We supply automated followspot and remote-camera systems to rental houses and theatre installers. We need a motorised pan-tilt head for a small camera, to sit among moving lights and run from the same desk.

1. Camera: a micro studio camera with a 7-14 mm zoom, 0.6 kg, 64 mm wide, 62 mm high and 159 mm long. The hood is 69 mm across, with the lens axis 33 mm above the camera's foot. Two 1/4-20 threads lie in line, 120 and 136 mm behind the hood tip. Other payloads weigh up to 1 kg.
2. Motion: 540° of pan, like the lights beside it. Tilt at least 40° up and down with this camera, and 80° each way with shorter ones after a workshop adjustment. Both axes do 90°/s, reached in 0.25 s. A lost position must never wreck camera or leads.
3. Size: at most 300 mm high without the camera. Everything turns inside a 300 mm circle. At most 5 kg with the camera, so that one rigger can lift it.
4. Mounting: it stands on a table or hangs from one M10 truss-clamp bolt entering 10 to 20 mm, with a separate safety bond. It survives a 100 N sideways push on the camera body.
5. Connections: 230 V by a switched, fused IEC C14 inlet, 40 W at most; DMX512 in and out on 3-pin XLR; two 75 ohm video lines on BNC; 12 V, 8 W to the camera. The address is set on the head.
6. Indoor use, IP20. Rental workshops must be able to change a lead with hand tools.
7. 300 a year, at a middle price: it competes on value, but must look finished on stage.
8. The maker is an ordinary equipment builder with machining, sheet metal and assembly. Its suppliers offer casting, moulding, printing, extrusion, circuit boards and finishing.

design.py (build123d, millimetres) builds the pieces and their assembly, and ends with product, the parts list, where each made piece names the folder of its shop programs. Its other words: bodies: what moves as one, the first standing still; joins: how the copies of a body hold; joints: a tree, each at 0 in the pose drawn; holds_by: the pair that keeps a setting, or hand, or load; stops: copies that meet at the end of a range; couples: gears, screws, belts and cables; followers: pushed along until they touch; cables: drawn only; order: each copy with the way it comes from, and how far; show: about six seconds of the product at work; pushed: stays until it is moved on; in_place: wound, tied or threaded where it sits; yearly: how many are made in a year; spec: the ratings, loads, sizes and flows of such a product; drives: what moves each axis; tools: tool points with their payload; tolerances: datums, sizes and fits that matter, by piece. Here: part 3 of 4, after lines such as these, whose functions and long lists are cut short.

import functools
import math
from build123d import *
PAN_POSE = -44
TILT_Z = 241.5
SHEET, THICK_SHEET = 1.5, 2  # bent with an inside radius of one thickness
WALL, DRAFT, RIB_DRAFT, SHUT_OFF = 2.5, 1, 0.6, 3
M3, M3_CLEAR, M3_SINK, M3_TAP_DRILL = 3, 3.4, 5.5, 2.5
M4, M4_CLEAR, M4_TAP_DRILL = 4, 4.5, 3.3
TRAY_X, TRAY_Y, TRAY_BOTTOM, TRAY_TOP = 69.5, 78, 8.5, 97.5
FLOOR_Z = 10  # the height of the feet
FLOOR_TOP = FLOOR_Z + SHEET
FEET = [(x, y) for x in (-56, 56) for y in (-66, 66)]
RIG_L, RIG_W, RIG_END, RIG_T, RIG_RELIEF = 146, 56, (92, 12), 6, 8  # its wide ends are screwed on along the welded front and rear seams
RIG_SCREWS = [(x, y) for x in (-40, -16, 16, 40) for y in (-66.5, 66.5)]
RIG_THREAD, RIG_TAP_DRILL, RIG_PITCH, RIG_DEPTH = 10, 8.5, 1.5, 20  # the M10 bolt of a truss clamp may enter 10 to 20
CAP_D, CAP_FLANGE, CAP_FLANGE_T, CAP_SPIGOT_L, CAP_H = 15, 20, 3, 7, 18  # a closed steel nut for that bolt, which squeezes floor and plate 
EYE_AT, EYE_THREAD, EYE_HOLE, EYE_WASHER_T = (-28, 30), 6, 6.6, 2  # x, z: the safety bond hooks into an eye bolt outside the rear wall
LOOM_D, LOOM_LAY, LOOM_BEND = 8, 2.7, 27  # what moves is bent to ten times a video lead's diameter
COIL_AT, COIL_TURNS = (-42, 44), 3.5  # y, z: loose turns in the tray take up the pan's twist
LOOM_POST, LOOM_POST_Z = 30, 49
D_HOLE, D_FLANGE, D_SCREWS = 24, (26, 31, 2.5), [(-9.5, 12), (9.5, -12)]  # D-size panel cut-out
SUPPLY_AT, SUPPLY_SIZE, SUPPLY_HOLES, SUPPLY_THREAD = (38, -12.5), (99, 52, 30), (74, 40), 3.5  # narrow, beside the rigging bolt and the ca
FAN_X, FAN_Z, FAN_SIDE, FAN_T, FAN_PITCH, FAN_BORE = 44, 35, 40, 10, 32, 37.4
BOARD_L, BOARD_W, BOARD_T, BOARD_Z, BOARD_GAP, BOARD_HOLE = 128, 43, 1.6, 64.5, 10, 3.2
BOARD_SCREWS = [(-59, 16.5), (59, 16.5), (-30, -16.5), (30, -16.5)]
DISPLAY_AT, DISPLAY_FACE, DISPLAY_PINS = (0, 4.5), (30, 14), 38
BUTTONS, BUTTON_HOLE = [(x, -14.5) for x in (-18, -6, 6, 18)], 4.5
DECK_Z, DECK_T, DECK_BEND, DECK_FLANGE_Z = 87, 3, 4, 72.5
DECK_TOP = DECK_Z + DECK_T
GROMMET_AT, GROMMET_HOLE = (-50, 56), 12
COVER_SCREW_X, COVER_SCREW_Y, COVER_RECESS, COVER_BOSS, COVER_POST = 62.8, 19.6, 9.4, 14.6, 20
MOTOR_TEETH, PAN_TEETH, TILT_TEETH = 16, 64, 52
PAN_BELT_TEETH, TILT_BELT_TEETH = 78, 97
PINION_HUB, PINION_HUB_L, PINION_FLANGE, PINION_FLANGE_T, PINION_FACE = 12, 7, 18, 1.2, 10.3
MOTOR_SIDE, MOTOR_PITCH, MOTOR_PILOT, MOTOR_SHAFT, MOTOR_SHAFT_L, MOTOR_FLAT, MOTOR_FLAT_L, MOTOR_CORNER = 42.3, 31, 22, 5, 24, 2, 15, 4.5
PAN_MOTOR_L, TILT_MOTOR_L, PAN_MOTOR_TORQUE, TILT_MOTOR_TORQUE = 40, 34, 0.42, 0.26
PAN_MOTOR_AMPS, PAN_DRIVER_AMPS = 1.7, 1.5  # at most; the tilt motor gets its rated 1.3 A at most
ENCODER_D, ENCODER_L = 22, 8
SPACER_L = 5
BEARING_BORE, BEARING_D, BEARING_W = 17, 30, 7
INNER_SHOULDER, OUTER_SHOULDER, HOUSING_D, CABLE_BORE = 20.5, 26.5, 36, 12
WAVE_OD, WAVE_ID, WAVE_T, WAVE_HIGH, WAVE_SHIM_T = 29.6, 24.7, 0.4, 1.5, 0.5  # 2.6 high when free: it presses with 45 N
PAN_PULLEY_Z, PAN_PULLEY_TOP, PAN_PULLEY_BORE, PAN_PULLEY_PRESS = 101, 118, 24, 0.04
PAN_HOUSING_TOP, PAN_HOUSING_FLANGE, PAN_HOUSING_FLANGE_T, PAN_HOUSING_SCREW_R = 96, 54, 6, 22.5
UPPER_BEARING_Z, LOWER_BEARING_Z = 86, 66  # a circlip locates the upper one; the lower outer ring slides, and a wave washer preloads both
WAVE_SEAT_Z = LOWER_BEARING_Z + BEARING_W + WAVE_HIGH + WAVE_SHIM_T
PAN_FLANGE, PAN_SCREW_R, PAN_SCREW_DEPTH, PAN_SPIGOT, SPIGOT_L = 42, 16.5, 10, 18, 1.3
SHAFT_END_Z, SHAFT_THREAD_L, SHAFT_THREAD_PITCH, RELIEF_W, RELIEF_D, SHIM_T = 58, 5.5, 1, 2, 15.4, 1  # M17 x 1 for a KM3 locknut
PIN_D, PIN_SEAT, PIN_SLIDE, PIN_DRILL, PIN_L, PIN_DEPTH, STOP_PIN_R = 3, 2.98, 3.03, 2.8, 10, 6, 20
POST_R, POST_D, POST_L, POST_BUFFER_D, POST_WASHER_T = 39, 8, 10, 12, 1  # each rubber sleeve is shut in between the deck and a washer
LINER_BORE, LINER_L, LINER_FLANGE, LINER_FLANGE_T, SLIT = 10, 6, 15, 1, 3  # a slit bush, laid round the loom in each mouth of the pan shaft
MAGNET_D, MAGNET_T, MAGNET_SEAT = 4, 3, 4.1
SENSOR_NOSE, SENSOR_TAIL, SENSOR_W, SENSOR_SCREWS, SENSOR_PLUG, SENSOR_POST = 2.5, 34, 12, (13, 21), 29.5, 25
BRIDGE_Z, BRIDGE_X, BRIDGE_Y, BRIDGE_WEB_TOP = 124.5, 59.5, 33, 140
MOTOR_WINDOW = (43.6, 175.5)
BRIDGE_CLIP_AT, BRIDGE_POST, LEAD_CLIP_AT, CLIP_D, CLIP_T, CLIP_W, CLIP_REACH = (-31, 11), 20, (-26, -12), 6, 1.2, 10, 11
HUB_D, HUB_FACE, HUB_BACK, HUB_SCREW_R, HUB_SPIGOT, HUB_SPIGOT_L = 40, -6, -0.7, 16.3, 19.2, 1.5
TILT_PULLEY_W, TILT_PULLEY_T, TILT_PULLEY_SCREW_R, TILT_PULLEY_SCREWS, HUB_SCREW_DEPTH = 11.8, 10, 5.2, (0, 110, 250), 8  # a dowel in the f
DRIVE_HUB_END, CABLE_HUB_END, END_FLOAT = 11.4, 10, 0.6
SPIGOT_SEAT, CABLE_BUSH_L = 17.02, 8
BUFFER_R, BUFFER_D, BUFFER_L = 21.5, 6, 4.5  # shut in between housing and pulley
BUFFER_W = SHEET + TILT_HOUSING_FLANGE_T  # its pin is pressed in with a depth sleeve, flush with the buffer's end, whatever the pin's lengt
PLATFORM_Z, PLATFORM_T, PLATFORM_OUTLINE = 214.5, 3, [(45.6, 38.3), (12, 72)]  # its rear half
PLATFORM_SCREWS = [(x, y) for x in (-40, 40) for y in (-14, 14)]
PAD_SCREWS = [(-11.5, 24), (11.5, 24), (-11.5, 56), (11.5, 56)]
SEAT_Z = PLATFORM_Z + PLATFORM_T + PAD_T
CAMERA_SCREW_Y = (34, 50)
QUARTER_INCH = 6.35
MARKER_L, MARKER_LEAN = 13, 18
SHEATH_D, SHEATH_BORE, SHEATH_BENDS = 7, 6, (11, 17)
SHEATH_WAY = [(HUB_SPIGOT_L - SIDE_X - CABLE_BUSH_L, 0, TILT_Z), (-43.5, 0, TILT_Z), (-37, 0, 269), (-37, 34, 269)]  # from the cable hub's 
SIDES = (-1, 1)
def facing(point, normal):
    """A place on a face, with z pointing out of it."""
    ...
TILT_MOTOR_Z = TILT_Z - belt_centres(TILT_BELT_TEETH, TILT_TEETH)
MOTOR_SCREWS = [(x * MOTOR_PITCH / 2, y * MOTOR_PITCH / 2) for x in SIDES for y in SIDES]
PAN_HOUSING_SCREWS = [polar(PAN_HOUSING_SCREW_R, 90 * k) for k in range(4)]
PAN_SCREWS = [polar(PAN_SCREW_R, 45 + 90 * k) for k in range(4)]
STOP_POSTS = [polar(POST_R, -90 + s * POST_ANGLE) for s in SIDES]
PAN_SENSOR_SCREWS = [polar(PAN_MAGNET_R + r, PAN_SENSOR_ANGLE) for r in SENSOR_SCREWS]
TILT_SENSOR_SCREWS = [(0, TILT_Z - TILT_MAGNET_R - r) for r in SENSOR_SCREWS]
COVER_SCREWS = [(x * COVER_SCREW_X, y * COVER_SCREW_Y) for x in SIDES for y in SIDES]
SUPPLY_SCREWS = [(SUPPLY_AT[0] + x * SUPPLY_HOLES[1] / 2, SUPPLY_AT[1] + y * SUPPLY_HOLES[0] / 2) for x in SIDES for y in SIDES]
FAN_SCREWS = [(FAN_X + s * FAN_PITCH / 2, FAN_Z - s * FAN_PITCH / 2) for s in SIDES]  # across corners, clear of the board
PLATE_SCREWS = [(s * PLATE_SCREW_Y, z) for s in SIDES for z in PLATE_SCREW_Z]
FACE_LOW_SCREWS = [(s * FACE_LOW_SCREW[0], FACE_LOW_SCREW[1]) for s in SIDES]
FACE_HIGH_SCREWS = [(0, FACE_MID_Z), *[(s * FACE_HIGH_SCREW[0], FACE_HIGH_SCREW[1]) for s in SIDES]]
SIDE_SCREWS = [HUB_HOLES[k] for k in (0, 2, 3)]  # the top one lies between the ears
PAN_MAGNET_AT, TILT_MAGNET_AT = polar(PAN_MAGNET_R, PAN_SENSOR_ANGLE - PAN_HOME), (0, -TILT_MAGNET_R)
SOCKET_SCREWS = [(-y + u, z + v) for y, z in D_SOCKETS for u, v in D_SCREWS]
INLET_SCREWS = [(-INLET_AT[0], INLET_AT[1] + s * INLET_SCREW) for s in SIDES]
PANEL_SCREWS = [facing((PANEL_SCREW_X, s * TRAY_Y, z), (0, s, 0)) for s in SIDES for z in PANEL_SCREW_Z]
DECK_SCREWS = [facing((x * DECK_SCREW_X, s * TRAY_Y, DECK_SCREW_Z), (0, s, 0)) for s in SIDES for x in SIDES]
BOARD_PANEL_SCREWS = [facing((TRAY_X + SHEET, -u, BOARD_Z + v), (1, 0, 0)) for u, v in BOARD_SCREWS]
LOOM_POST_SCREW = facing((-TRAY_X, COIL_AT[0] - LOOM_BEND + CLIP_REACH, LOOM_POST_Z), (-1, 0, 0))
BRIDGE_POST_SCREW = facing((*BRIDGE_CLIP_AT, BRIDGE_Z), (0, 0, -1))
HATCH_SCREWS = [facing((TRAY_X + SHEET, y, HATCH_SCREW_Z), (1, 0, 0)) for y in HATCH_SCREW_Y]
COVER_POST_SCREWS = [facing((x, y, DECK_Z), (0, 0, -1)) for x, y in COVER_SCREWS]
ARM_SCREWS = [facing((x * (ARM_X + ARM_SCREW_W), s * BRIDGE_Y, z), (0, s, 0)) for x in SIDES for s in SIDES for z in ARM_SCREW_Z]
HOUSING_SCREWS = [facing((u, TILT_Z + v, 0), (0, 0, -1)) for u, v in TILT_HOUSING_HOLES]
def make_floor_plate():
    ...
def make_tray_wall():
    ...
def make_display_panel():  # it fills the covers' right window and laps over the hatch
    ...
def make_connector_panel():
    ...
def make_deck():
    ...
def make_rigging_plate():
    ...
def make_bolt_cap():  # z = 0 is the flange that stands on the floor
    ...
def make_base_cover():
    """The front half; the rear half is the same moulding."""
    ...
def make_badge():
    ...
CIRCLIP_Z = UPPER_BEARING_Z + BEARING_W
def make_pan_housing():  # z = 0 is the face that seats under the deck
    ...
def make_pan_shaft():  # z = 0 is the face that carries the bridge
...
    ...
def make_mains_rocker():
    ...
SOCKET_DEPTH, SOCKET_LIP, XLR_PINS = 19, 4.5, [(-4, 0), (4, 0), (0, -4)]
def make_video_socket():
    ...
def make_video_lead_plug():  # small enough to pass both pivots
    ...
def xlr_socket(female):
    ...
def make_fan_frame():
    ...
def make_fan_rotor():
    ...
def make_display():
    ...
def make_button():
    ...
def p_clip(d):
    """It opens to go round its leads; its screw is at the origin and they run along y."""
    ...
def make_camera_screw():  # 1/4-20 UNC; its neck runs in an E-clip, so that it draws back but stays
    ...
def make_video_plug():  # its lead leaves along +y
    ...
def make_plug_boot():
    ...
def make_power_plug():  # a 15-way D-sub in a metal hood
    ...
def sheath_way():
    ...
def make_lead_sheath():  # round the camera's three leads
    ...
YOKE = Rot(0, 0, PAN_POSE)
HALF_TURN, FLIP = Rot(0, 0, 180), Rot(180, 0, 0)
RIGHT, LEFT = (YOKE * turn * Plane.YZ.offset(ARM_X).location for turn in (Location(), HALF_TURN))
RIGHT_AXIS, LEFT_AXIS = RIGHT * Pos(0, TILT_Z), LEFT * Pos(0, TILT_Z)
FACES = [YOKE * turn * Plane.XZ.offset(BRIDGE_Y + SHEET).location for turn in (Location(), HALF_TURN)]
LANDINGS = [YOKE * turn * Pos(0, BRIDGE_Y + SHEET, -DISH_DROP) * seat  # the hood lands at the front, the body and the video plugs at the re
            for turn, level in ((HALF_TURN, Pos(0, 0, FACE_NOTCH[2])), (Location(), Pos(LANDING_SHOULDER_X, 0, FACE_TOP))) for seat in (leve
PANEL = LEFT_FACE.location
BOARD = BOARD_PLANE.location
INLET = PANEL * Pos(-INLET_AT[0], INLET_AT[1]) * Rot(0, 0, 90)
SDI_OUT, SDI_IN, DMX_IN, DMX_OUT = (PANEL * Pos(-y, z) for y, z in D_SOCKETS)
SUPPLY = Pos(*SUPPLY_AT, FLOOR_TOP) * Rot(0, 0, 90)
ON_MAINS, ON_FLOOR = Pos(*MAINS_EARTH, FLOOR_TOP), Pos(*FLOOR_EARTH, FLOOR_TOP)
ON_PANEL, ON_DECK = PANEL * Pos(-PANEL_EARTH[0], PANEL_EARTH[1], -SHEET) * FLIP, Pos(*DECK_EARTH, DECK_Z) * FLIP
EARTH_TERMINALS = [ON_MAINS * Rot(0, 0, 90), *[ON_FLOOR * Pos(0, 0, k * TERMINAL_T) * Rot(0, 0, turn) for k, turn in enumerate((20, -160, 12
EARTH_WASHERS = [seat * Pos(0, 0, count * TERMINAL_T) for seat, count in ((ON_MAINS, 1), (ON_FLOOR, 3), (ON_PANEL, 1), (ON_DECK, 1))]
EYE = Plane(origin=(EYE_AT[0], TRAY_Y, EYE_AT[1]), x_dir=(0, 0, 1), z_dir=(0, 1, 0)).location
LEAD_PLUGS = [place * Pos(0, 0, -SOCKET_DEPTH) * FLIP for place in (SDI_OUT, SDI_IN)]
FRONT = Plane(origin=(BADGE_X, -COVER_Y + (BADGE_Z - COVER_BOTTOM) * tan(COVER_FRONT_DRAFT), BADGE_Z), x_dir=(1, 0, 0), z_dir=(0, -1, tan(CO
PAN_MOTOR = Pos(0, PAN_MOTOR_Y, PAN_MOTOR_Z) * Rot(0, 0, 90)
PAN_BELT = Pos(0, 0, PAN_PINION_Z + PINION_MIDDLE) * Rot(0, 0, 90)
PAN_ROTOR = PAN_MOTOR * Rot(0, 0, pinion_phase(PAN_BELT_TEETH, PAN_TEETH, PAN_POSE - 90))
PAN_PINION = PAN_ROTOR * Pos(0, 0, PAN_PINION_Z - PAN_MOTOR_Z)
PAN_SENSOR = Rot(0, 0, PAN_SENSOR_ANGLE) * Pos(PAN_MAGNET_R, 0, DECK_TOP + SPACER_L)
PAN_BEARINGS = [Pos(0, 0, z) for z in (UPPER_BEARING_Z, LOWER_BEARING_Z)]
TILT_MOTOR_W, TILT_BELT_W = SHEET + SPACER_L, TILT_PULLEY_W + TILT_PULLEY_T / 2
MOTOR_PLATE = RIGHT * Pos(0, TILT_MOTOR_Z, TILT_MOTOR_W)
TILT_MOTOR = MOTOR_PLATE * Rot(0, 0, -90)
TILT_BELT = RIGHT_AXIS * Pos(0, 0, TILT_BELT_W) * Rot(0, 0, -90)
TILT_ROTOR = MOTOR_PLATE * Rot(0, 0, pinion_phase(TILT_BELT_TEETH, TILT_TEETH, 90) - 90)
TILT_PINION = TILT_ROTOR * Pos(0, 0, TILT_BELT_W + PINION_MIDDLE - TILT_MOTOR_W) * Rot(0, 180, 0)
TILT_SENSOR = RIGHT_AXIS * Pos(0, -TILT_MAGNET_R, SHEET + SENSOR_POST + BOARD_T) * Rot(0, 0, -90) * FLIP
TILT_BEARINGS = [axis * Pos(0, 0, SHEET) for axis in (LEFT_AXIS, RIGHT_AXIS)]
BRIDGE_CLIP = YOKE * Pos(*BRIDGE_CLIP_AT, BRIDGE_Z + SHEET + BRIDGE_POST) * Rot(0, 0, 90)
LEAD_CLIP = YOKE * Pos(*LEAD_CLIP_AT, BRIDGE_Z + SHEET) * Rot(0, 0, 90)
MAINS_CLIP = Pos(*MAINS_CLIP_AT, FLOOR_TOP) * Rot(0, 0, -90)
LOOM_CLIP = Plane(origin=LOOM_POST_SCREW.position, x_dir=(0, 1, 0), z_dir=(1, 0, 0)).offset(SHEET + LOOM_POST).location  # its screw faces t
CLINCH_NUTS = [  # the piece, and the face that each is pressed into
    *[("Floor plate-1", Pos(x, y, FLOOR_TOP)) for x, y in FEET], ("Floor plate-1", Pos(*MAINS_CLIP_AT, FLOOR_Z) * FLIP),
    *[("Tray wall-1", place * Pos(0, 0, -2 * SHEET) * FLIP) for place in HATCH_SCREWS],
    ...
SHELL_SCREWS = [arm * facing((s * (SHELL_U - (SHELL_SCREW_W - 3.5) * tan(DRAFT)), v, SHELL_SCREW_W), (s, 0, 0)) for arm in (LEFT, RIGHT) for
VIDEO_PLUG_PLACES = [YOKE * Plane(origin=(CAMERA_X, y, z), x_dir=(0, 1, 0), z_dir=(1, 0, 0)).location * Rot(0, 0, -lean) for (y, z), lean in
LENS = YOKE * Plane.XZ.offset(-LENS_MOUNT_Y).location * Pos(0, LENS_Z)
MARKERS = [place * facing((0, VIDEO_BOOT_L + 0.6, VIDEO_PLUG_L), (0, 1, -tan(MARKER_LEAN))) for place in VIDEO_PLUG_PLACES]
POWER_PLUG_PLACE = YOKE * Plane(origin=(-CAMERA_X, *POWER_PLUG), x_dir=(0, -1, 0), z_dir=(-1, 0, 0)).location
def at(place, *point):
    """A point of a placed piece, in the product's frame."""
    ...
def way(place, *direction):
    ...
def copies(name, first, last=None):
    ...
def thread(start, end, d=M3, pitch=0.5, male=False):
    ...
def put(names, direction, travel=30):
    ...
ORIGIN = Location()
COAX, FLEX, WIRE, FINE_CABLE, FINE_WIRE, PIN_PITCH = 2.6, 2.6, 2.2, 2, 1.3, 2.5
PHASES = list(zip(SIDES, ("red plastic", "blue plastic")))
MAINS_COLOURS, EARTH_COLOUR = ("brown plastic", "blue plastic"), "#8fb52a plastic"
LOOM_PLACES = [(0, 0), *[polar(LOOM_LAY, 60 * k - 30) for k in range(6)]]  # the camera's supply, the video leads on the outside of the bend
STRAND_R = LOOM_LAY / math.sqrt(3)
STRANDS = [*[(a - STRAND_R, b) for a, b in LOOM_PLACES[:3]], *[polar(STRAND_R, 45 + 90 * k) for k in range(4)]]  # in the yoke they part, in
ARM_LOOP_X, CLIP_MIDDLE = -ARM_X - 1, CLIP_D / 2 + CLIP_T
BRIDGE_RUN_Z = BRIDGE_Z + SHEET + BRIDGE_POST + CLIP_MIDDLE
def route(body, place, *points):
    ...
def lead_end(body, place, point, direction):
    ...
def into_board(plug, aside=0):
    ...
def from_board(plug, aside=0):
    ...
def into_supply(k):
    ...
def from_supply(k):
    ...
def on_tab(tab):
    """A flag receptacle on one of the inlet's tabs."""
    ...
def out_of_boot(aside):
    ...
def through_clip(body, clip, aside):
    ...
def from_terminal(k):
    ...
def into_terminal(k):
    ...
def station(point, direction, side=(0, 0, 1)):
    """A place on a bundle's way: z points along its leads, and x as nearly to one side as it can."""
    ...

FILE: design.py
def bend(centre, axis, side, start, end, rise=0):
    """The stations of a bend, with x pointing outward; its angles count from that side."""
    steps = round((end - start) / 45)
    return [station(centre, axis, side) * Rot(0, 0, start + 45 * k) * Pos(LOOM_BEND, 0, rise * (k / steps - 1)) * Rot(-90, 0, 0) for k in range(steps + 1)]


def along(body, place, stations, offset):
    return [point for stop in stations for point in lead_end(body, place * stop, (*offset, 0), (0, 0, 1))]


def sheath_stations(count=14):
    path, stations = sheath_way(), [station(SHEATH_WAY[0], (1, 0, 0), (0, 0, -1))]
    for k in range(1, count + 1):
        stations.append(station(path @ (k / count), path % (k / count), way(stations[-1], 1, 0, 0)))
    return stations


COIL = bend((0, *COIL_AT), (1, 0, 0), (0, 1, 0), -360 * COIL_TURNS, -45, rise=-at(LOOM_CLIP, 0, 0, LOOM_D / 2 + CLIP_T)[0])
UNDER_SHAFT = bend((0, -LOOM_BEND, SHAFT_END_Z - LINER_FLANGE_T), (1, 0, 0), (0, 1, 0), -45, 0)
OVER_SHAFT = bend((-LOOM_BEND, 0, BRIDGE_RUN_Z - STRAND_R - LOOM_BEND), (0, -1, 0), (1, 0, 0), 0, 90)
IN_SHAFT = [Pos(0, 0, UNDER_SHAFT[-1].position.Z + share * (OVER_SHAFT[0].position.Z - UNDER_SHAFT[-1].position.Z)) * Rot(0, 0, 90 + share * (PAN_POSE - 90)) for share in (1 / 3, 2 / 3)]
ARM_LOOP = [stop for z, start in ((BRIDGE_RUN_Z + LOOM_BEND, 0), (TILT_Z - LOOM_BEND, 90)) for stop in bend((ARM_LOOP_X, 0, z), (0, 1, 0), (0, 0, -1), start, start + 90)]
UNDER_DECK = [station((x, COIL_AT[0] - LOOM_BEND + 2, z), direction, (0, -1, 0)) for x, z, direction in ((20, 77, (-1, 0, 0)), (-14, 77, (-1, 0, 0)))]

def through_pan(k):
    """Down through the loom's clip, round its loose turns, and up the pan shaft into the bridge."""
    return (along("base", ORIGIN, [COIL[0] * Pos(0, 0, -CLIP_W), *COIL, *UNDER_SHAFT, IN_SHAFT[0]], LOOM_PLACES[k])
            + along("yoke", ORIGIN, IN_SHAFT[1:], LOOM_PLACES[k]) + along("yoke", YOKE, OVER_SHAFT[:2], LOOM_PLACES[k]))


def to_loom(k):
    """From the board along the front of the tray, over the loose turns."""
    return along("base", ORIGIN, UNDER_DECK, LOOM_PLACES[k])


def to_camera(k):
    """On through the clip on the bridge's pillar, in one free loop up the left arm, and out through the cable hub and the sheath."""
    a, b = STRANDS[k]
    return (through_pan(k) + along("yoke", YOKE, [station((BRIDGE_CLIP_AT[0] + x, 0, BRIDGE_RUN_Z), (-1, 0, 0)) for x in (CLIP_W / 2, -CLIP_W / 2)], (a, b))
            + along("yoke", YOKE, ARM_LOOP[:-1], (-a, -b)) + along("cradle", YOKE, sheath_stations(), (a, b)))


def to_tilt_drive(k):
    """On in a free bow to a clip on the bridge's floor, and along its front wall."""
    x, y, z = LEAD_CLIP_AT[0], LEAD_CLIP_AT[1] - CLIP_REACH, BRIDGE_Z + SHEET + CLIP_MIDDLE
    bow = [station((-28, -3, 142), (-1, -0.3, -0.1)), station((-43, -14, 136), (0, -1, -0.5)), *[station((x + s * CLIP_W / 2, y, z), (1, 0, 0)) for s in SIDES]]
    return through_pan(k) + along("yoke", YOKE, bow, STRANDS[k])


def into_video_plug(k):
    return lead_end("camera", MARKERS[k], (0, 0, MARKER_L), (0, 0, -1)) + lead_end("camera", MARKERS[k], (0, 0, -0.6), (0, 0, -1))


def cable(d, finish, through):
    return {"d": d, "finish": finish, "through": through}


# Rails:   mains 100-240 V, 0.7 A  inlet -> fuse T1A -> two-pole switch -> supply; flag receptacles under a boot, then both leads in one sleeve, cut to length and clipped
#          earth                   inlet -> floor -> supply, connector panel and deck; the display panel through its bare countersinks
#          24 V, 2.2 A             supply -> board J1 (JST VH 2, fuse 2.5 A) -> both stepper drivers, the fan and the 12 V converter
#          12 V, 1 A               converter U2 -> J2 (XH 2) -> camera; feeds the 5 V regulator
#          5 V, 0.2 A              regulator U3 -> controller, receiver, display, encoders and home sensors
# Loads:   pan motor    driver U6, J7 (XH 4), two twisted pairs; A rms a phase: 1.5 to speed up, 0.9 to follow, 0.75 at rest
#          tilt motor   driver U7, J8 (XH 4), two twisted pairs through the pan shaft; 1.3 to speed up, 0.8 to follow (3.1 W), 0.65 at rest
#          fan, 50 mA   J3 (PH 2), two leads. The controller sets the currents over the drivers' serial line.
# Inputs:  pan home J4 and tilt home J5 (PH 3); pan encoder J13 and tilt encoder J14 (PH 4, screened); DMX512 J6 (XH 3), looped from DMX in to DMX out
# Video:   two 75 ohm leads, stranded and rated for twisting by 360 degrees a metre, run from the sockets to the camera. The mains switch stops the drives; there are no brakes.
# The yoke carries 24 V at most. Its video leads are free for 775 between the clips of tray and bridge (350 degrees a metre at full pan),
# and for 145 between the bridge's clip and the hub's bush (330 at full tilt, as delivered).
# A pair or a cable of several cores is one line. The loom's braided sleeves aren't drawn. The leads to the deck and the low-voltage leads
# to the display panel are 80 longer than drawn, so that both come out connected
CABLES = [
    *[cable(WIRE, colour, on_tab(pin) + on_tab(tab)) for pin, tab, colour in zip(INLET_PINS, INLET_TABS[2:], MAINS_COLOURS)],
    *[cable(WIRE, colour, on_tab(INLET_TABS[k]) + out_of_boot(4 * s) + route("base", ORIGIN, (-39.5, 53 + 1.3 * s, 52), (-37, 58 + 1.3 * s, 28)) + through_clip("base", MAINS_CLIP, -1.3 * s)
            + route("base", ORIGIN, (12 + 7 * k, 58 + 1.3 * s, 26)) + into_supply(k)) for k, (s, colour) in enumerate(zip(SIDES, MAINS_COLOURS))],
    cable(WIRE, EARTH_COLOUR, on_tab(INLET_PINS[2]) + out_of_boot(0) + route("base", ORIGIN, (-46, 53, 54), (-52, 55, 26)) + into_terminal(0)),
    cable(WIRE, EARTH_COLOUR, from_terminal(1) + route("base", ORIGIN, (8, 46, 15), (27, 60, 22)) + into_supply(2)),
    cable(WIRE, EARTH_COLOUR, from_terminal(2) + route("base", ORIGIN, (-52, 24, 28), (-40, 31, 48), (-25, 39, 72)) + into_terminal(5)),
    cable(WIRE, EARTH_COLOUR, from_terminal(3) + route("base", ORIGIN, (-46, 56, 17), (-60, 57, 26)) + into_terminal(4)),
    cable(WIRE, "black plastic", from_supply(3) + route("base", ORIGIN, (45, 45, 33), (36, 55, 40), (39, 56, 50)) + into_board("supply", PIN_PITCH / 2)),
    cable(WIRE, "red plastic", from_supply(4) + route("base", ORIGIN, (53, 48, 32), (39, 59, 38), (39, 59, 49)) + into_board("supply", -PIN_PITCH / 2)),
    *[cable(FINE_WIRE, colour, lead_end("base", FAN_AT, (-10 - s, FAN_SIDE / 2, FAN_T - 2), (0, 1, 0)) + route("base", ORIGIN, (33 - s, 60, 66), (38 - s, 39 - s, 76)) + into_board("fan", s * PIN_PITCH / 2))
      for s, colour in zip(SIDES, ("red plastic", "black plastic"))],
    *[cable(WIRE, colour, lead_end("base", PAN_MOTOR, (1.5 * s, 2 - MOTOR_SIDE / 2, 5.4 - PAN_MOTOR_L), (0, -1, 0))  # a twisted pair for each phase
            + route("base", ORIGIN, *[(x + 1.3 * s, y, z) for x, y, z in ((32, 38, 55), (29, 0, 64), (33, -24, 76))]) + into_board("pan motor", -s * PIN_PITCH)) for s, colour in PHASES],
    cable(FINE_CABLE, "grey plastic", lead_end("base", PAN_MOTOR, (0, -ENCODER_D / 2, -PAN_MOTOR_L - ENCODER_L / 2), (0, -1, 0)) + route("base", ORIGIN, (25, 44, 45), (33, 24, 53)) + into_board("pan angle")),
    cable(FINE_CABLE, "grey plastic", lead_end("base", PAN_SENSOR, (SENSOR_PLUG, 0, BOARD_T + 6), (0.5, 0, 1)) + route("base", ORIGIN, (-43, 52, 106)) + lead_end("base", ORIGIN, (*GROMMET_AT, DECK_Z), (0, 0, -1))
          + route("base", ORIGIN, (-43, 49, 77), (-24, 28, 77), (0, 24.5, 75), (28, 24, 79)) + into_board("pan home")),
    cable(FLEX, "black plastic", lead_end("base", DMX_IN, (-4, 0, -SOCKET_DEPTH - 4), (0, 0, -1)) + lead_end("base", ORIGIN, (-35, -8, 29), (0, 1, 0)) + lead_end("base", DMX_OUT, (4, 0, -SOCKET_DEPTH - 4), (0, 0, 1))),
    cable(FLEX, "black plastic", lead_end("base", DMX_OUT, (-4, 0, -SOCKET_DEPTH - 4), (0, 0, -1)) + route("base", ORIGIN, (-26, 16, 40), (-6, 25, 60), (22, 17, 69), (34, -6, 77)) + into_board("dmx")),
    cable(COAX, "black rubber", lead_end("base", LEAD_PLUGS[0], (0, 0, LEAD_PLUG_L), (0, 0, 1)) + route("base", ORIGIN, (-27, -49, 40), (-36, -46, 63), (-36, -63, 77)) + to_camera(1)
          + route("camera", YOKE, (-37, 62, 271), (-33, 86, 276), (-11, 99, 285), (10, 103, 285), (32, 102, 278)) + into_video_plug(0)),
    cable(COAX, "black rubber", lead_end("base", LEAD_PLUGS[1], (0, 0, LEAD_PLUG_L), (0, 0, 1)) + route("base", ORIGIN, (-30, -47, 77), (-33, -62, 82), (-39, -70, 71)) + to_camera(2)
          + route("camera", YOKE, (-37, 62, 267.5), (-30, 86, 272), (-14, 95, 278), (2, 98, 280), (28, 97, 273)) + into_video_plug(1)),
    cable(FLEX, "black rubber", from_board("camera") + route("base", ORIGIN, (37, 36, 71), (39, -10, 64), (38, -50, 70)) + to_loom(0) + to_camera(0)
          + lead_end("camera", YOKE, (-42, 53, 258), (-0.2, 0, -1)) + lead_end("camera", POWER_PLUG_PLACE, (-7, 0, 11), (1, 0, 0))),
    *[cable(WIRE, colour, from_board("tilt motor", -s * PIN_PITCH) + route("base", ORIGIN, (36, -57.5 + 1.5 * s, 79 - s)) + to_loom(k) + to_tilt_drive(k)
            + route("yoke", YOKE, (2, -25, 136 - 1.3 * s), (22, -26, TILT_MOTOR_Z - 1.5 * s))
            + lead_end("yoke", TILT_MOTOR, (1.5 * s, -MOTOR_SIDE / 2, 5.4 - TILT_MOTOR_L), (0, 0.6, 1))) for k, (s, colour) in enumerate(PHASES, 3)],
    cable(FINE_CABLE, "grey plastic", from_board("tilt home") + route("base", ORIGIN, (38, 0, 73), (36, -44, 69)) + to_loom(5) + to_tilt_drive(5)
          + route("yoke", YOKE, (4, -22, 140), (27, -24, 155), (42, -25, 170)) + lead_end("yoke", RIGHT, (-12, MOTOR_WINDOW[1] - 3, -4), (0.8, 0, 1))
          + lead_end("yoke", RIGHT, (-7, MOTOR_WINDOW[1] - 2.5, 3), (0.6, 0.2, 1)) + route("yoke", RIGHT, (-4, 175, 7))
          + lead_end("yoke", TILT_SENSOR, (SENSOR_PLUG, 0, BOARD_T + 6), (0, 0, -1))),
    cable(FINE_CABLE, "grey plastic", from_board("tilt angle") + route("base", ORIGIN, (40, -35, 59)) + to_loom(6) + to_tilt_drive(6)
          + route("yoke", YOKE, (2, -16, 139)) + lead_end("yoke", TILT_MOTOR, (0, -ENCODER_D / 4, -TILT_MOTOR_L - ENCODER_L), (0, 0, 1))),
]


if __name__ == "__main__":
    countersunk, long_countersunk, hexagon_screw = countersunk_screw(6), countersunk_screw(8), make_hexagon_screw()
    rigging_screw, stop_screw, stop_stud = button_head_screw(M4, 8), button_head_screw(M3, 14), clinch_stud(20)
    set_screw, dowel, magnet, clinch_nut, m3_nut, m4_nut = make_set_screw(), make_dowel(), make_magnet(), make_clinch_nut(), hexagon(5.5, M3_NUT_T, M3), hexagon(7, M4_NUT_T, M4)
    m3x5, m3x6, m3x12, m3x16 = (pan_head_screw(M3, length) for length in (5, 6, 12, 16))
    m4x8, m4x16, washer_head = pan_head_screw(M4, 8), pan_head_screw(M4, 16), pan_head_screw(M3, 8, flange=7)
    base_cover, arm_cover, arm, face_plate, cradle_side = make_base_cover(), make_arm_cover(), make_arm(), make_face_plate(), make_cradle_side()
    tilt_housing, sensor_board, motor_shaft, motor_pulley = make_tilt_housing(), make_home_sensor_board(), make_motor_shaft(), make_motor_pulley()
    inner_ring, outer_ring, circlip = bearing_ring(BEARING_BORE, 21.2, 24), bearing_ring(BEARING_D, 21.3, 24.1), make_circlip()
    spacer, stop_spacer, spring_washer, stop_washer = ring(3.2, 6, SPACER_L), ring(4.3, POST_D, POST_L), ring(3.1, 6.2, SPRING_WASHER_T), ring(4.3, POST_BUFFER_D, POST_WASHER_T)
    motor_post, board_post, cover_post, sensor_post = (hexagon(5.5, length, M3) for length in (SPACER_L, BOARD_GAP, COVER_POST, SENSOR_POST))
    foot, earth_stud, earth_terminal, lock_washer, video_socket, button = make_foot(), clinch_stud(10), make_earth_terminal(), make_toothed_washer(), make_video_socket(), make_button()
    cable_clip, video_plug, plug_boot, lead_plug = p_clip(CLIP_D), make_video_plug(), make_plug_boot(), make_video_lead_plug()
    camera_screw, e_clip, shaft_liner, pan_buffer = make_camera_screw(), make_e_clip(), make_shaft_liner(), ring(POST_D - 0.1, POST_BUFFER_D, POST_L)
    landing_pad = make_landing_pad()

    assembly = Compound(children=[
        Pos(0, 0, FLOOR_Z) * make_floor_plate(),  # Floor plate-1
        make_tray_wall(),  # Tray wall-1
        Pos(0, 0, FLOOR_Z - RIG_T) * make_rigging_plate(),  # Rigging plate-1
        Pos(0, 0, FLOOR_TOP) * make_bolt_cap(),  # Bolt cap-1
        EYE * make_eye_bolt(),  # Safety eye-1
        EYE * Pos(0, 0, -SHEET) * FLIP * ring(EYE_HOLE, 22, EYE_WASHER_T),  # Eye washer-1
        EYE * Pos(0, 0, -SHEET - EYE_WASHER_T) * FLIP * make_eye_nut(),  # Eye nut-1
        *[Pos(x, y, FLOOR_TOP) * rigging_screw for x, y in RIG_SCREWS],  # Rigging screw
        *[place * clinch_nut for _, place in CLINCH_NUTS],  # Clinch nut
        *[seat * Pos(0, 0, -thick) * earth_stud for seat, thick in ((ON_MAINS, SHEET), (ON_FLOOR, SHEET), (ON_PANEL, SHEET), (ON_DECK, DECK_T))],  # Earth stud
        *[place * earth_terminal for place in EARTH_TERMINALS],  # Earth ring terminal
        *[place * lock_washer for place in EARTH_WASHERS],  # Earth lock washer
        *[place * Pos(0, 0, LOCK_WASHER_T) * m4_nut for place in EARTH_WASHERS],  # Earth nut
        *[Pos(x, y, FLOOR_Z) * foot for x, y in FEET],  # Rubber foot
        *[Pos(x, y, FLOOR_Z - FOOT_SEAT) * FLIP * m3x6 for x, y in FEET],  # Foot screw
        FAN_AT * make_fan_frame(),  # Fan frame-1
        FAN_AT * make_fan_rotor(),  # Fan rotor-1
        *[facing((x, TRAY_Y, z), (0, 1, 0)) * m3x16 for x, z in FAN_SCREWS],  # Fan screw
        *[facing((x, TRAY_Y - SHEET - FAN_T, z), (0, -1, 0)) * m3_nut for x, z in FAN_SCREWS],  # Fan nut
        SUPPLY * make_power_supply(),  # Power supply-1
        *[Pos(x, y, FLOOR_Z) * FLIP * spring_washer for x, y in SUPPLY_SCREWS],  # Supply lock washer
        *[Pos(x, y, FLOOR_Z - SPRING_WASHER_T) * FLIP * m3x5 for x, y in SUPPLY_SCREWS],  # Supply screw
        make_display_panel(),  # Display panel-1
        BOARD * make_control_board(),  # Control board-1
        BOARD * Pos(*DISPLAY_AT) * Rot(0, 180, 0) * make_display(),  # Display module-1
        *[BOARD * Pos(u, v) * FLIP * button for u, v in BUTTONS],  # Menu button
        *[BOARD * Pos(u, v, -BOARD_GAP) * board_post for u, v in BOARD_SCREWS],  # Board standoff
        *[BOARD * Pos(u, v, BOARD_T) * m3x6 for u, v in BOARD_SCREWS],  # Board screw
        *[place * countersunk for place in (*BOARD_PANEL_SCREWS, *DECK_SCREWS, *PANEL_SCREWS, *HATCH_SCREWS, LOOM_POST_SCREW)],  # Tray screw
        make_connector_panel(),  # Connector panel-1
        LOOM_CLIP * Pos(0, 0, -LOOM_POST) * hexagon(5.5, LOOM_POST, M3),  # Loom standoff-1
        LOOM_CLIP * p_clip(LOOM_D),  # Loom clip-1
        *[place * video_socket for place in (SDI_OUT, SDI_IN)],  # Video socket
        *[place * lead_plug for place in LEAD_PLUGS],  # Video lead plug
        DMX_IN * xlr_socket(False),  # DMX in socket-1
        DMX_OUT * xlr_socket(True),  # DMX out socket-1
        INLET * make_mains_inlet(),  # Mains inlet-1
        INLET * make_mains_rocker(),  # Mains switch rocker-1
        INLET * make_inlet_boot(),  # Inlet boot-1
        INLET * make_boot_tie(),  # Boot tie-1
        *[PANEL * Pos(u, v, w) * long_countersunk for holes, w in ((SOCKET_SCREWS, D_FLANGE[2]), (INLET_SCREWS, INLET_T)) for u, v in holes],  # Socket screw
        *[PANEL * Pos(u, v, -SHEET) * FLIP * m3_nut for u, v in SOCKET_SCREWS + INLET_SCREWS],  # Socket nut

        make_deck(),  # Deck-1
        Pos(*GROMMET_AT, DECK_TOP) * make_grommet(),  # Grommet-1
        Pos(0, 0, DECK_Z) * make_pan_housing(),  # Pan housing-1
        *[Pos(x, y, DECK_TOP) * m4x8 for x, y in PAN_HOUSING_SCREWS],  # Pan housing screw
        *[place * outer_ring for place in PAN_BEARINGS + TILT_BEARINGS],  # Bearing outer ring
        *[place * inner_ring for place in PAN_BEARINGS + TILT_BEARINGS],  # Bearing inner ring
        YOKE * Pos(0, 0, BRIDGE_Z) * make_pan_shaft(),  # Pan shaft-1
        Pos(0, 0, LOWER_BEARING_Z + BEARING_W) * make_pan_spacer(),  # Pan spacer-1
        Pos(0, 0, WAVE_SEAT_Z - WAVE_SHIM_T) * ring(25, WAVE_OD, WAVE_SHIM_T),  # Preload shim-1
        Pos(0, 0, LOWER_BEARING_Z + BEARING_W) * make_wave_washer(),  # Wave washer-1
        *[place * shaft_liner for place in (Pos(0, 0, SHAFT_END_Z) * FLIP, Pos(0, 0, BRIDGE_Z + SPIGOT_L))],  # Shaft liner
        Pos(0, 0, LOWER_BEARING_Z - SHIM_T) * ring(BEARING_BORE + 0.1, 21, SHIM_T),  # Locknut shim-1
        Pos(0, 0, LOWER_BEARING_Z - SHIM_T - LOCKNUT_T) * make_locknut(),  # Pan locknut-1
        YOKE * Pos(0, 0, PAN_PULLEY_Z) * make_pan_pulley(),  # Pan pulley-1
        Pos(0, 0, PAN_HOUSING_TOP) * make_stop_dog(),  # Stop dog-1
        YOKE * Pos(0, STOP_PIN_R, PAN_PULLEY_Z + PIN_DEPTH - PIN_L) * dowel,  # Stop pin-1
        RIGHT_AXIS * Pos(*BUFFER_AT, BUFFER_W + BUFFER_L - PIN_L) * dowel,  # Stop pin-2
        RIGHT_AXIS * Pos(*BUFFER_AT, BUFFER_W) * ring(PIN_D - 0.1, BUFFER_D, BUFFER_L),  # Stop buffer-1
        *[RIGHT_AXIS * Pos(u, v, TILT_PULLEY_W + TILT_PULLEY_T) * stop_screw for u, v in STOP_HOLES[:2]],  # Stop screw
        YOKE * Pos(*PAN_MAGNET_AT, PAN_PULLEY_Z) * magnet,  # Home magnet-1
        RIGHT_AXIS * Pos(*TILT_MAGNET_AT, TILT_PULLEY_W + TILT_PULLEY_T - MAGNET_T) * magnet,  # Home magnet-2
        *[Pos(x, y, DECK_Z) * stop_stud for x, y in STOP_POSTS],  # Stop stud
        *[Pos(x, y, DECK_TOP) * stop_spacer for x, y in STOP_POSTS],  # Stop spacer
        *[Pos(x, y, DECK_TOP) * pan_buffer for x, y in STOP_POSTS],  # Pan buffer
        *[Pos(x, y, DECK_TOP + POST_L) * stop_washer for x, y in STOP_POSTS],  # Stop washer
        *[Pos(x, y, DECK_TOP + POST_L + POST_WASHER_T) * m4_nut for x, y in STOP_POSTS],  # Stop nut
        *[Pos(x, y, DECK_TOP) * spacer for x, y in PAN_SENSOR_SCREWS],  # Sensor spacer
        *[place * sensor_board for place in (PAN_SENSOR, TILT_SENSOR)],  # Home sensor board
        *[PAN_SENSOR * Pos(x, 0, BOARD_T) * m3x12 for x in SENSOR_SCREWS],  # Pan sensor screw
        PAN_MOTOR * make_motor_shim(),  # Motor shim-1
        PAN_MOTOR * motor_caps(PAN_MOTOR_L),  # Pan motor caps-1
        PAN_MOTOR * motor_stator(PAN_MOTOR_L),  # Pan motor stator-1
        PAN_ROTOR * motor_shaft,  # Pan motor shaft-1
        PAN_MOTOR * motor_encoder(PAN_MOTOR_L),  # Pan encoder-1
        TILT_MOTOR * motor_caps(TILT_MOTOR_L),  # Tilt motor caps-1
        TILT_MOTOR * motor_stator(TILT_MOTOR_L),  # Tilt motor stator-1
        TILT_ROTOR * motor_shaft,  # Tilt motor shaft-1
        TILT_MOTOR * motor_encoder(TILT_MOTOR_L),  # Tilt encoder-1
        *[PAN_MOTOR * Pos(x, y, SHEET + DECK_T) * hexagon_screw for x, y in MOTOR_SCREWS],  # Pan motor screw with thread lock
        *[TILT_MOTOR * Pos(x, y, SHEET) * m3x5 for x, y in MOTOR_SCREWS],  # Tilt motor screw with thread lock
        *[place * motor_pulley for place in (PAN_PINION, TILT_PINION)],  # Motor pulley
        *[pinion * place * Pos(0, 0, seat + 4) * set_screw for pinion in (PAN_PINION, TILT_PINION) for place, seat in zip(SET_SCREWS, (MOTOR_SHAFT / 2, MOTOR_FLAT))],  # Set screw
        PAN_BELT * belt(PAN_BELT_TEETH, PAN_TEETH, PAN_POSE - 90),  # Pan belt-1
        TILT_BELT * belt(TILT_BELT_TEETH, TILT_TEETH, 90),  # Tilt belt-1
        *[Pos(x, y, DECK_TOP) * cover_post for x, y in COVER_SCREWS],  # Cover standoff
        *[place * countersunk for place in COVER_POST_SCREWS],  # Standoff screw
        *[turn * base_cover for turn in (ORIGIN, HALF_TURN)],  # Base cover
        *[Pos(x, y, DECK_TOP + COVER_POST + WALL) * washer_head for x, y in COVER_SCREWS],  # Cover screw
        FRONT * make_badge(),  # Badge-1

        YOKE * make_bridge(),  # Bridge-1
        *[YOKE * Pos(x, y, BRIDGE_Z + SHEET) * m4x16 for x, y in PAN_SCREWS],  # Bridge screw
        *[place * arm for place in (LEFT, RIGHT)],  # Arm
        *[YOKE * place * countersunk for place in ARM_SCREWS],  # Arm screw
        *[axis * tilt_housing for axis in (LEFT_AXIS, RIGHT_AXIS)],  # Tilt housing
        *[side * place * countersunk for side in (LEFT, RIGHT) for place in HOUSING_SCREWS],  # Tilt housing screw
        *[axis * Pos(0, 0, BEARING_END) * circlip for axis in (LEFT_AXIS, RIGHT_AXIS)],  # Circlip
        Pos(0, 0, CIRCLIP_Z) * circlip,  # Circlip-3
        *[RIGHT * Pos(u, v, SHEET) * sensor_post for u, v in TILT_SENSOR_SCREWS],  # Sensor standoff
        *[place * countersunk for place in (*[RIGHT * Pos(u, v) * FLIP for u, v in TILT_SENSOR_SCREWS], YOKE * BRIDGE_POST_SCREW)],  # Web screw
        *[TILT_SENSOR * Pos(x, 0) * FLIP * m3x6 for x in SENSOR_SCREWS],  # Tilt sensor screw

        BRIDGE_CLIP * Pos(0, 0, -BRIDGE_POST) * hexagon(5.5, BRIDGE_POST, M3),  # Clip standoff-1
        *[place * cable_clip for place in (BRIDGE_CLIP, LEAD_CLIP, MAINS_CLIP)],  # Cable clip
        *[place * Pos(0, 0, 2 * CLIP_T) * m3x6 for place in (BRIDGE_CLIP, LEAD_CLIP, MAINS_CLIP, LOOM_CLIP)],  # Clip screw
        *[RIGHT * Pos(u, v) * FLIP * m3x12 for u, v in PLATE_SCREWS],  # Motor plate screw
        *[RIGHT * Pos(u, v, SHEET) * motor_post for u, v in PLATE_SCREWS],  # Motor standoff
        MOTOR_PLATE * make_motor_plate(),  # Motor plate-1
        *[RIGHT * Pos(u, v, TILT_MOTOR_W + SHEET) * m3_nut for u, v in PLATE_SCREWS],  # Motor plate nut
        YOKE * make_bridge_top(),  # Bridge top-1
        *[place * face_plate for place in FACES],  # Face plate
        *[place * Pos(x, z) * countersunk for place in FACES for x, z in FACE_LOW_SCREWS + FACE_HIGH_SCREWS],  # Face screw
        *[place * landing_pad for place in LANDINGS],  # Landing pad
        *[place * arm_cover for place in (LEFT, RIGHT)],  # Arm cover
        *[place * washer_head for place in SHELL_SCREWS],  # Cover screw

        LEFT_AXIS * make_cable_hub(),  # Cable hub-1
        LEFT_AXIS * Pos(0, 0, HUB_FACE - HUB_SPIGOT_L) * ring(SHEATH_D - 0.2, CABLE_BORE + 0.5, CABLE_BUSH_L),  # Cable bush-1
        YOKE * make_lead_sheath(),  # Lead sheath-1
        RIGHT_AXIS * make_drive_hub(),  # Drive hub-1
        RIGHT_AXIS * Pos(*DOWEL_AT, DRIVE_HUB_END - PIN_DEPTH) * dowel,  # Pulley dowel-1
        RIGHT_AXIS * make_tilt_pulley(),  # Tilt pulley-1
        *[RIGHT_AXIS * Pos(u, v, TILT_PULLEY_W + TILT_PULLEY_T) * m3x16 for u, v in PULLEY_SCREWS],  # Tilt pulley screw
        *[YOKE * turn * cradle_side for turn in (HALF_TURN, ORIGIN)],  # Cradle side
        *[axis * Pos(u, v, HUB_FACE - THICK_SHEET) * FLIP * countersunk for axis in (LEFT_AXIS, RIGHT_AXIS) for u, v in SIDE_SCREWS],  # Hub screw
        YOKE * Pos(0, 0, PLATFORM_Z) * make_platform(),  # Platform-1
        *[YOKE * Pos(x, y, PLATFORM_Z + PLATFORM_T) * long_countersunk for x, y in PLATFORM_SCREWS],  # Platform screw
        YOKE * Pos(0, 0, PLATFORM_Z + PLATFORM_T) * make_camera_pad(),  # Camera pad-1
        *[YOKE * Pos(x, y, PLATFORM_Z) * FLIP * countersunk for x, y in PAD_SCREWS],  # Pad screw
        *[YOKE * Pos(0, y, PLATFORM_Z) * FLIP * camera_screw for y in CAMERA_SCREW_Y],  # Camera screw
        *[YOKE * Pos(0, y, PLATFORM_Z + PLATFORM_T) * Rot(0, 0, 90) * e_clip for y in CAMERA_SCREW_Y],  # Camera screw clip
        YOKE * make_camera(),  # Camera-1
        LENS * make_lens(),  # Lens-1
        LENS * make_front_glass(),  # Lens front glass-1
        *[place * ring(COAX, 3.2, MARKER_L) for place in MARKERS],  # Cable marker sleeve
        *[place * video_plug for place in VIDEO_PLUG_PLACES],  # Video plug
        *[place * plug_boot for place in VIDEO_PLUG_PLACES],  # Video plug boot
        POWER_PLUG_PLACE * make_power_plug(),  # Camera power plug-1
    ])

UP, DOWN, EAST, WEST, NORTH, SOUTH = (0, 0, 1), (0, 0, -1), (1, 0, 0), (-1, 0, 0), (0, 1, 0), (0, -1, 0)
OUT_RIGHT, OUT_LEFT, AHEAD, BEHIND = way(YOKE, 1, 0, 0), way(YOKE, -1, 0, 0), way(YOKE, 0, -1, 0), way(YOKE, 0, 1, 0)
PAN_RATIO, TILT_RATIO = PAN_TEETH / MOTOR_TEETH, TILT_TEETH / MOTOR_TEETH
BLACK, COVER_GREY = "#38373c paint", "#3d4246 plastic"
STEEL, PLATE_STEEL, ALUMINIUM, SHEET_ALUMINIUM, PLASTIC = "steel DC01", "mild steel S235", "aluminium 6061-T6", "aluminium 5052-H32", "PC-ABS V0"
PAN_MOTOR_NAME = "NEMA stepper motor 17, 42 x 40, D shaft 5, 0.42 N m, with 12-bit magnetic encoder"
TILT_MOTOR_NAME = "NEMA stepper motor 17, 42 x 34, D shaft 5, 0.26 N m, with 12-bit magnetic encoder"
PAN_PEAK, TILT_PEAK = round(PAN_MOTOR_TORQUE * PAN_DRIVER_AMPS / PAN_MOTOR_AMPS * PAN_RATIO, 2), TILT_MOTOR_TORQUE * TILT_RATIO
FAN_NAME, INLET_NAME = "brushless fan 40 x 40 x 10, 24 V 1.2 W", "mains inlet IEC 60320 C14 with two-pole rocker switch and fuse T1A, 250 V"
PAYLOAD_NAME = "micro studio camera 12 V 8 W with 7-14 mm zoom lens"
VIDEO_PLUG_NAME = "right-angle 75 ohm coaxial plug with boot"
PAN_MOTOR_SCREW, TILT_MOTOR_SCREW = "Pan motor screw with thread lock", "Tilt motor screw with thread lock"
MOTOR_THREADS = [thread((x, y, 0), (x, y, -4.5)) for x, y in MOTOR_SCREWS]


def made(name, material, finish, **more):
    return {name: {"folder": name.lower().replace(" ", "_"), "material": material, "finish": finish, **more}}


def bought(name, material, finish, grams, **more):
    return {"bought": name, "material": material, "finish": finish, "grams": grams, **more}


def flat_head(length, finish):
    return bought(f"cross-recessed undercut flat-head screw for thin sheet, M3 x {length}, head 5.5 x 1.25", "steel", finish, 0.1 + length / 20, threads=[thread((0, 0, -1.3), (0, 0, -length), male=True)])


def standoff(length, grams):
    return bought(f"brass hexagon pillar M3 x {length}, tapped through", "brass", "brass", grams, threads=[thread((0, 0, 0), (0, 0, length))])


def nuts_in(*pieces):
    return [f"Clinch nut-{k}" for k, (piece, _) in enumerate(CLINCH_NUTS, 1) if piece in pieces]


def with_nuts(piece):
    """The steps that press a sheet piece's nuts in, before it is coated."""
    return [{"put": [piece]}, *[put(f"Clinch nut-{k}", way(place, 0, 0, 1), 5) for k, (seat, place) in enumerate(CLINCH_NUTS, 1) if seat == piece]]


def earth_steps(terminals, k, direction):
    return [put(name, direction, 15) for name in (*[f"Earth ring terminal-{n}" for n in terminals], f"Earth lock washer-{k}", f"Earth nut-{k}")]


def set_screw_steps(pinion, first):
    return [put(f"Set screw-{first + k}", way(pinion, *direction), 6) for k, direction in enumerate((EAST, NORTH))]


def arm_group(k, outward, inward):
    bearing = [f"Bearing outer ring-{k + 2}", f"Bearing inner ring-{k + 2}"]
    return [*with_nuts(f"Arm-{k}"), put(f"Tilt housing-{k}", outward), put(copies("Tilt housing screw", 3 * k - 2, 3 * k), inward), put(bearing, outward), put(f"Circlip-{k}", outward)]


def fit(d, z, size):
    return {"at": [0, 0, z], "d": d, "size": size}


product = {
    "name": "Motorised pan-tilt camera head",
    "yearly": 300,
    "pieces": {
        **made("Floor plate", STEEL, BLACK), **made("Tray wall", STEEL, BLACK), **made("Connector panel", STEEL, BLACK), **made("Display panel", SHEET_ALUMINIUM, BLACK),
        **made("Deck", SHEET_ALUMINIUM, BLACK), **made("Motor shim", SHEET_ALUMINIUM, "aluminium"), **made("Rigging plate", SHEET_ALUMINIUM, BLACK),
        **made("Bolt cap", PLATE_STEEL, BLACK, threads=[thread((0, 0, -CAP_SPIGOT_L), (0, 0, RIG_DEPTH - CAP_SPIGOT_L), RIG_THREAD, RIG_PITCH)]),
        **made("Base cover", PLASTIC, COVER_GREY), **made("Badge", "PET", "white plastic"),
        **made("Pan housing", ALUMINIUM, "aluminium"),
        **made("Pan shaft", ALUMINIUM, "aluminium", threads=[thread((0, 0, SHAFT_END_Z - BRIDGE_Z), (0, 0, SHAFT_END_Z + SHAFT_THREAD_L - BRIDGE_Z), BEARING_BORE, SHAFT_THREAD_PITCH, True)]),
        **made("Pan spacer", ALUMINIUM, "aluminium"), **made("Pan pulley", ALUMINIUM, "aluminium"), **made("Stop dog", PLATE_STEEL, "zinc steel"),
        **made("Bridge", STEEL, BLACK), **made("Arm", STEEL, BLACK), **made("Face plate", SHEET_ALUMINIUM, BLACK), **made("Bridge top", SHEET_ALUMINIUM, BLACK),
        **made("Arm cover", PLASTIC, "#45484d plastic"), **made("Tilt housing", ALUMINIUM, "aluminium"), **made("Motor plate", STEEL, "zinc steel"),
        **made("Cable hub", ALUMINIUM, "aluminium"), **made("Drive hub", ALUMINIUM, "aluminium"), **made("Tilt pulley", ALUMINIUM, "aluminium"),
        **made("Cradle side", STEEL, "#1c1c1f paint"), **made("Platform", SHEET_ALUMINIUM, "#1c1c1f paint"), **made("Camera pad", SHEET_ALUMINIUM, "#1c1c1f paint"),
        **made("Control board", "FR4", "green plastic"), **made("Home sensor board", "FR4", "green plastic"),
        # The locknut, the set screws and every screw and nut of the rigging, fan, sockets, bearings, stops, drives, frame and cradle get medium thread lock; those of the covers stay dry.
        **{name: flat_head(6, "nickel") for name in ("Standoff screw", "Arm screw", "Tilt housing screw", "Web screw", "Face screw", "Pad screw", "Hub screw")},
        "Tray screw": flat_head(6, "blackened steel"), **{name: flat_head(8, "blackened steel") for name in ("Socket screw", "Platform screw")},
        "Supply screw": {"bought": "ISO7045 M3x5"}, TILT_MOTOR_SCREW: {"bought": "ISO7045 M3x5"},
        PAN_MOTOR_SCREW: bought("hexagon washer-head screw M3 x 8, 8.8, flange 7, 5.5 across flats", "steel", "zinc steel", 1.0,
                                threads=[thread((0, 0, 0), (0, 0, -8), male=True)]),  # a spanner reaches these under the belt
        **{name: {"bought": "ISO7045 M3x6"} for name in ("Foot screw", "Board screw", "Clip screw", "Tilt sensor screw")},
        **{name: {"bought": "ISO7045 M3x12"} for name in ("Motor plate screw", "Pan sensor screw")},
        **{name: {"bought": "ISO7045 M3x16"} for name in ("Fan screw", "Tilt pulley screw")},
        "Pan housing screw": {"bought": "ISO7045 M4x8"}, "Bridge screw": {"bought": "ISO7045 M4x16"}, "Rigging screw": {"bought": "ISO7380 M4x8"}, "Stop screw": {"bought": "ISO7380 M3x14"},
        "Cover screw": bought("cross-recessed washer-head screw DIN 967 M3 x 8", "steel", "nickel", 0.9, threads=[thread((0, 0, 0), (0, 0, -8), male=True)]),
        "Set screw": {"bought": "ISO4026 M3x4"}, "Home magnet": {"bought": "MAGNET 4x3"},
        **{name: bought("hardened dowel pin 3 m6 x 10, steel, ISO 8734", "hardened steel, 60 HRC", "ground steel", 0.55) for name in ("Stop pin", "Pulley dowel")},
        "Clinch nut": {"bought": "CLINCH M3"}, "Earth stud": {"bought": "STUD M4x10"}, "Stop stud": {"bought": "STUD M4x20"},
        **{name: {"bought": "ISO4032 M3"} for name in ("Fan nut", "Socket nut", "Motor plate nut")},
        **{name: {"bought": "ISO4032 M4"} for name in ("Earth nut", "Stop nut")},
        "Bearing outer ring": {"bought": "BEARING 6903"}, "Bearing inner ring": {"bought": "BEARING 6903"},
        "Circlip": bought("bore circlip DIN 472 30 x 1.2, groove 31.4 x 1.3", "spring steel", "blackened steel", 2, flexible=True),
        "Pan locknut": bought("bearing locknut DIN 981 KM3, M17 x 1", "steel", "zinc steel", 12, threads=[thread((0, 0, 0), (0, 0, LOCKNUT_T), BEARING_BORE, SHAFT_THREAD_PITCH)]),
        "Wave washer": bought("wave spring washer for bearing 6200, 29.6 x 24.7 x 0.4, 45 N", "spring steel", "bright steel", 0.66, flexible=True),
        "Preload shim": bought("shim ring 25 x 29.6 x 0.5", "steel", "steel", 0.8),
        "Shaft liner": bought("slit nylon snap bushing for a 12 mm hole, bore 10, panel to 2", "PA6", "white plastic", 0.35, flexible=True),
        "Safety eye": bought("eye bolt M6, 75 kg, steel C15E, zinc-plated", "forged steel C15E", "zinc steel", 45, threads=[thread((0, 0, -13), (0, 0, 0), EYE_THREAD, 1, True)]),
        "Eye washer": bought("large washer DIN 440, 6.6 x 22 x 2", "steel", "zinc steel", 5.4), "Eye nut": {"bought": "ISO7040 M6"},
        "Inlet boot": bought("PVC insulating boot for a mains inlet with switch, 30 x 50 x 34", "soft PVC", "black rubber", 9),
        "Boot tie": bought("nylon cable tie 2.5 x 200", "PA6", "white plastic", 0.5, flexible=True),
        "Video lead plug": bought("straight push-on coaxial plug 75 ohm, 7 x 12", "brass", "nickel", 2),
        "Pan buffer": bought("rubber sleeve 8 x 12 x 10", "rubber", "black rubber", 0.75), "Stop washer": bought("large or penny washer ISO7093 M4, 12 x 1, zinc steel", "steel", "zinc steel", 0.77),
        "Locknut shim": bought("shim ring 17 x 21 x 1", "steel", "steel", 0.9),
        "Earth ring terminal": bought("insulated crimp ring terminal for an M4 stud and 0.75 mm2", "copper, tinned", "tin", 0.6),
        "Earth lock washer": bought("toothed lock washer DIN 6797 A 4.3", "spring steel", "zinc steel", 0.1),
        "Supply lock washer": bought("spring lock washer M3, DIN 127 B, 3.1 x 6.2 x 0.8", "spring steel", "zinc steel", 0.1),
        "Rubber foot": bought("rubber foot 15 x 10, screw hole M3, 5 kg", "rubber", "black rubber", 1.9),  # its moulded-in steel washer isn't drawn
        "Stop buffer": bought("polyurethane sleeve 3 x 6 x 4.5, 90 Shore A", "TPU", "black rubber", 0.12),
        "Landing pad": bought("self-adhesive rubber strip 12 x 4, 20 long", "rubber", "black rubber", 1.1, flexible=True),
        "Cable bush": bought("rubber sleeve 6.8 x 12.5 x 8", "rubber", "black rubber", 0.8),  # slit, and laid round the sheath
        "Lead sheath": bought("slit self-closing braided polyester sleeve, black, bore 6, 70 long", "PET", "black plastic", 0.7, flexible=True),  # its lap isn't drawn
        "Grommet": bought("nylon snap bushing for a 12 mm hole, bore 9.5, panel to 3.2", "PA6", "black plastic", 0.5, flexible=True),
        "Sensor spacer": bought("aluminium round spacer M3 x 5, plain, outside 6", "aluminium", "aluminium", 0.27),
        "Stop spacer": bought("aluminium round spacer M4 x 10, plain, outside 8", "aluminium", "aluminium", 0.97),
        "Motor standoff": standoff(SPACER_L, 0.9), "Board standoff": standoff(BOARD_GAP, 1.7), "Cover standoff": standoff(COVER_POST, 3.6), "Sensor standoff": standoff(SENSOR_POST, 4.8),
        "Clip standoff": standoff(BRIDGE_POST, 3.6), "Loom standoff": standoff(LOOM_POST, 5.5),
        "Cable clip": bought("nylon P-clip 6 mm, 10 wide, M3, black", "PA6", "black plastic", 0.65), "Loom clip": bought("nylon P-clip 8 mm, 10 wide, M3, black", "PA6", "black plastic", 0.75),
        "Fan frame": bought(FAN_NAME, "PBT-GF30", "black plastic", 10), "Fan rotor": bought(FAN_NAME, "PBT-GF30", "dark grey plastic", 6.8),
        "Power supply": bought("enclosed power supply 24 V 50 W, 2.2 A, 99 x 52 x 30, with terminal cover", "aluminium", "aluminium", 190,
                               threads=[thread((x * SUPPLY_HOLES[0] / 2, y * SUPPLY_HOLES[1] / 2, 0), (x * SUPPLY_HOLES[0] / 2, y * SUPPLY_HOLES[1] / 2, SUPPLY_THREAD)) for x in SIDES for y in SIDES]),
        "Mains inlet": bought(INLET_NAME, "PA6", "black plastic", 28), "Mains switch rocker": bought(INLET_NAME, "PC", "black plastic", 1.5),
        "Video socket": bought("BNC panel socket 75 ohm in a D-size shell, with a push-on jack at its back", "zinc", "black paint", 22),
        "DMX in socket": bought("XLR panel plug, 3 pins, D-size", "zinc", "black paint", 18), "DMX out socket": bought("XLR panel socket, 3 pins, D-size, with latch", "zinc", "black paint", 24),
        "Display module": bought("four-digit LED display module TM1637, 5 V 0.3 W", "FR4", "#3a0d0d plastic", 8),
        "Menu button": bought("tactile push switch 6 x 6, 13 high, through-hole", "PA6", "black plastic", 0.4),
        "Pan motor caps": bought(PAN_MOTOR_NAME, "die-cast aluminium", "aluminium", 53, threads=MOTOR_THREADS),
        "Pan motor stator": bought(PAN_MOTOR_NAME, "laminated steel", "black paint", 223), "Pan motor shaft": bought(PAN_MOTOR_NAME, "stainless steel 303", "ground steel", 4),
        "Tilt motor caps": bought(TILT_MOTOR_NAME, "die-cast aluminium", "aluminium", 53, threads=MOTOR_THREADS),
        "Tilt motor stator": bought(TILT_MOTOR_NAME, "laminated steel", "black paint", 163), "Tilt motor shaft": bought(TILT_MOTOR_NAME, "stainless steel 303", "ground steel", 4),
        "Pan encoder": bought(PAN_MOTOR_NAME, "PBT-GF30", "black plastic", 5), "Tilt encoder": bought(TILT_MOTOR_NAME, "PBT-GF30", "black plastic", 5),
        "Motor pulley": bought("timing pulley HTD 3M, 16 teeth, 9 mm belt, bore 5", "aluminium 6061", "aluminium", 6.6,
                               threads=[thread(at(place, 0, 0, MOTOR_SHAFT / 2), at(place, 0, 0, PINION_HUB / 2)) for place in SET_SCREWS]),
        "Pan belt": bought("timing belt HTD 3M, 3 mm pitch, 9 wide, endless, 234 long, 78 teeth", "rubber", "black rubber", 4.6, flexible=True),
        "Tilt belt": bought("timing belt HTD 3M, 3 mm pitch, 9 wide, endless, 291 long, 97 teeth", "rubber", "black rubber", 5.7, flexible=True),
        "Camera screw": bought("knurled and slotted captive camera screw 1/4-20 UNC x 12.7, necked", "stainless steel 304", "stainless steel", 6.5,
                               threads=[thread((0, 0, -CAMERA_SCREW_NECK[1]), (0, 0, -CAMERA_SCREW_L), QUARTER_INCH, 1.27, True)]),
        "Camera screw clip": {"bought": "DIN6799 4"},
        "Camera": bought(PAYLOAD_NAME, "aluminium", "#707074 paint", 300, threads=[thread((0, y, SEAT_Z), (0, y, SEAT_Z + 6), QUARTER_INCH, 1.27) for y in CAMERA_SCREW_Y]),
        "Lens": bought(PAYLOAD_NAME, "aluminium", "#78787c paint", 270),
        "Lens front glass": bought(PAYLOAD_NAME, "glass", "#5a5e62 plastic", 30),
        "Cable marker sleeve": bought("heat-shrink cable marker sleeve 3.2 x 13", "polyolefin", "white plastic", 0.1),
        "Video plug": bought(VIDEO_PLUG_NAME, "brass", "nickel", 6), "Video plug boot": bought(VIDEO_PLUG_NAME, "rubber", "black rubber", 0.4),
        "Camera power plug": bought("D-sub plug, 15 pins, with metal hood", "zinc", "nickel", 16),
    },
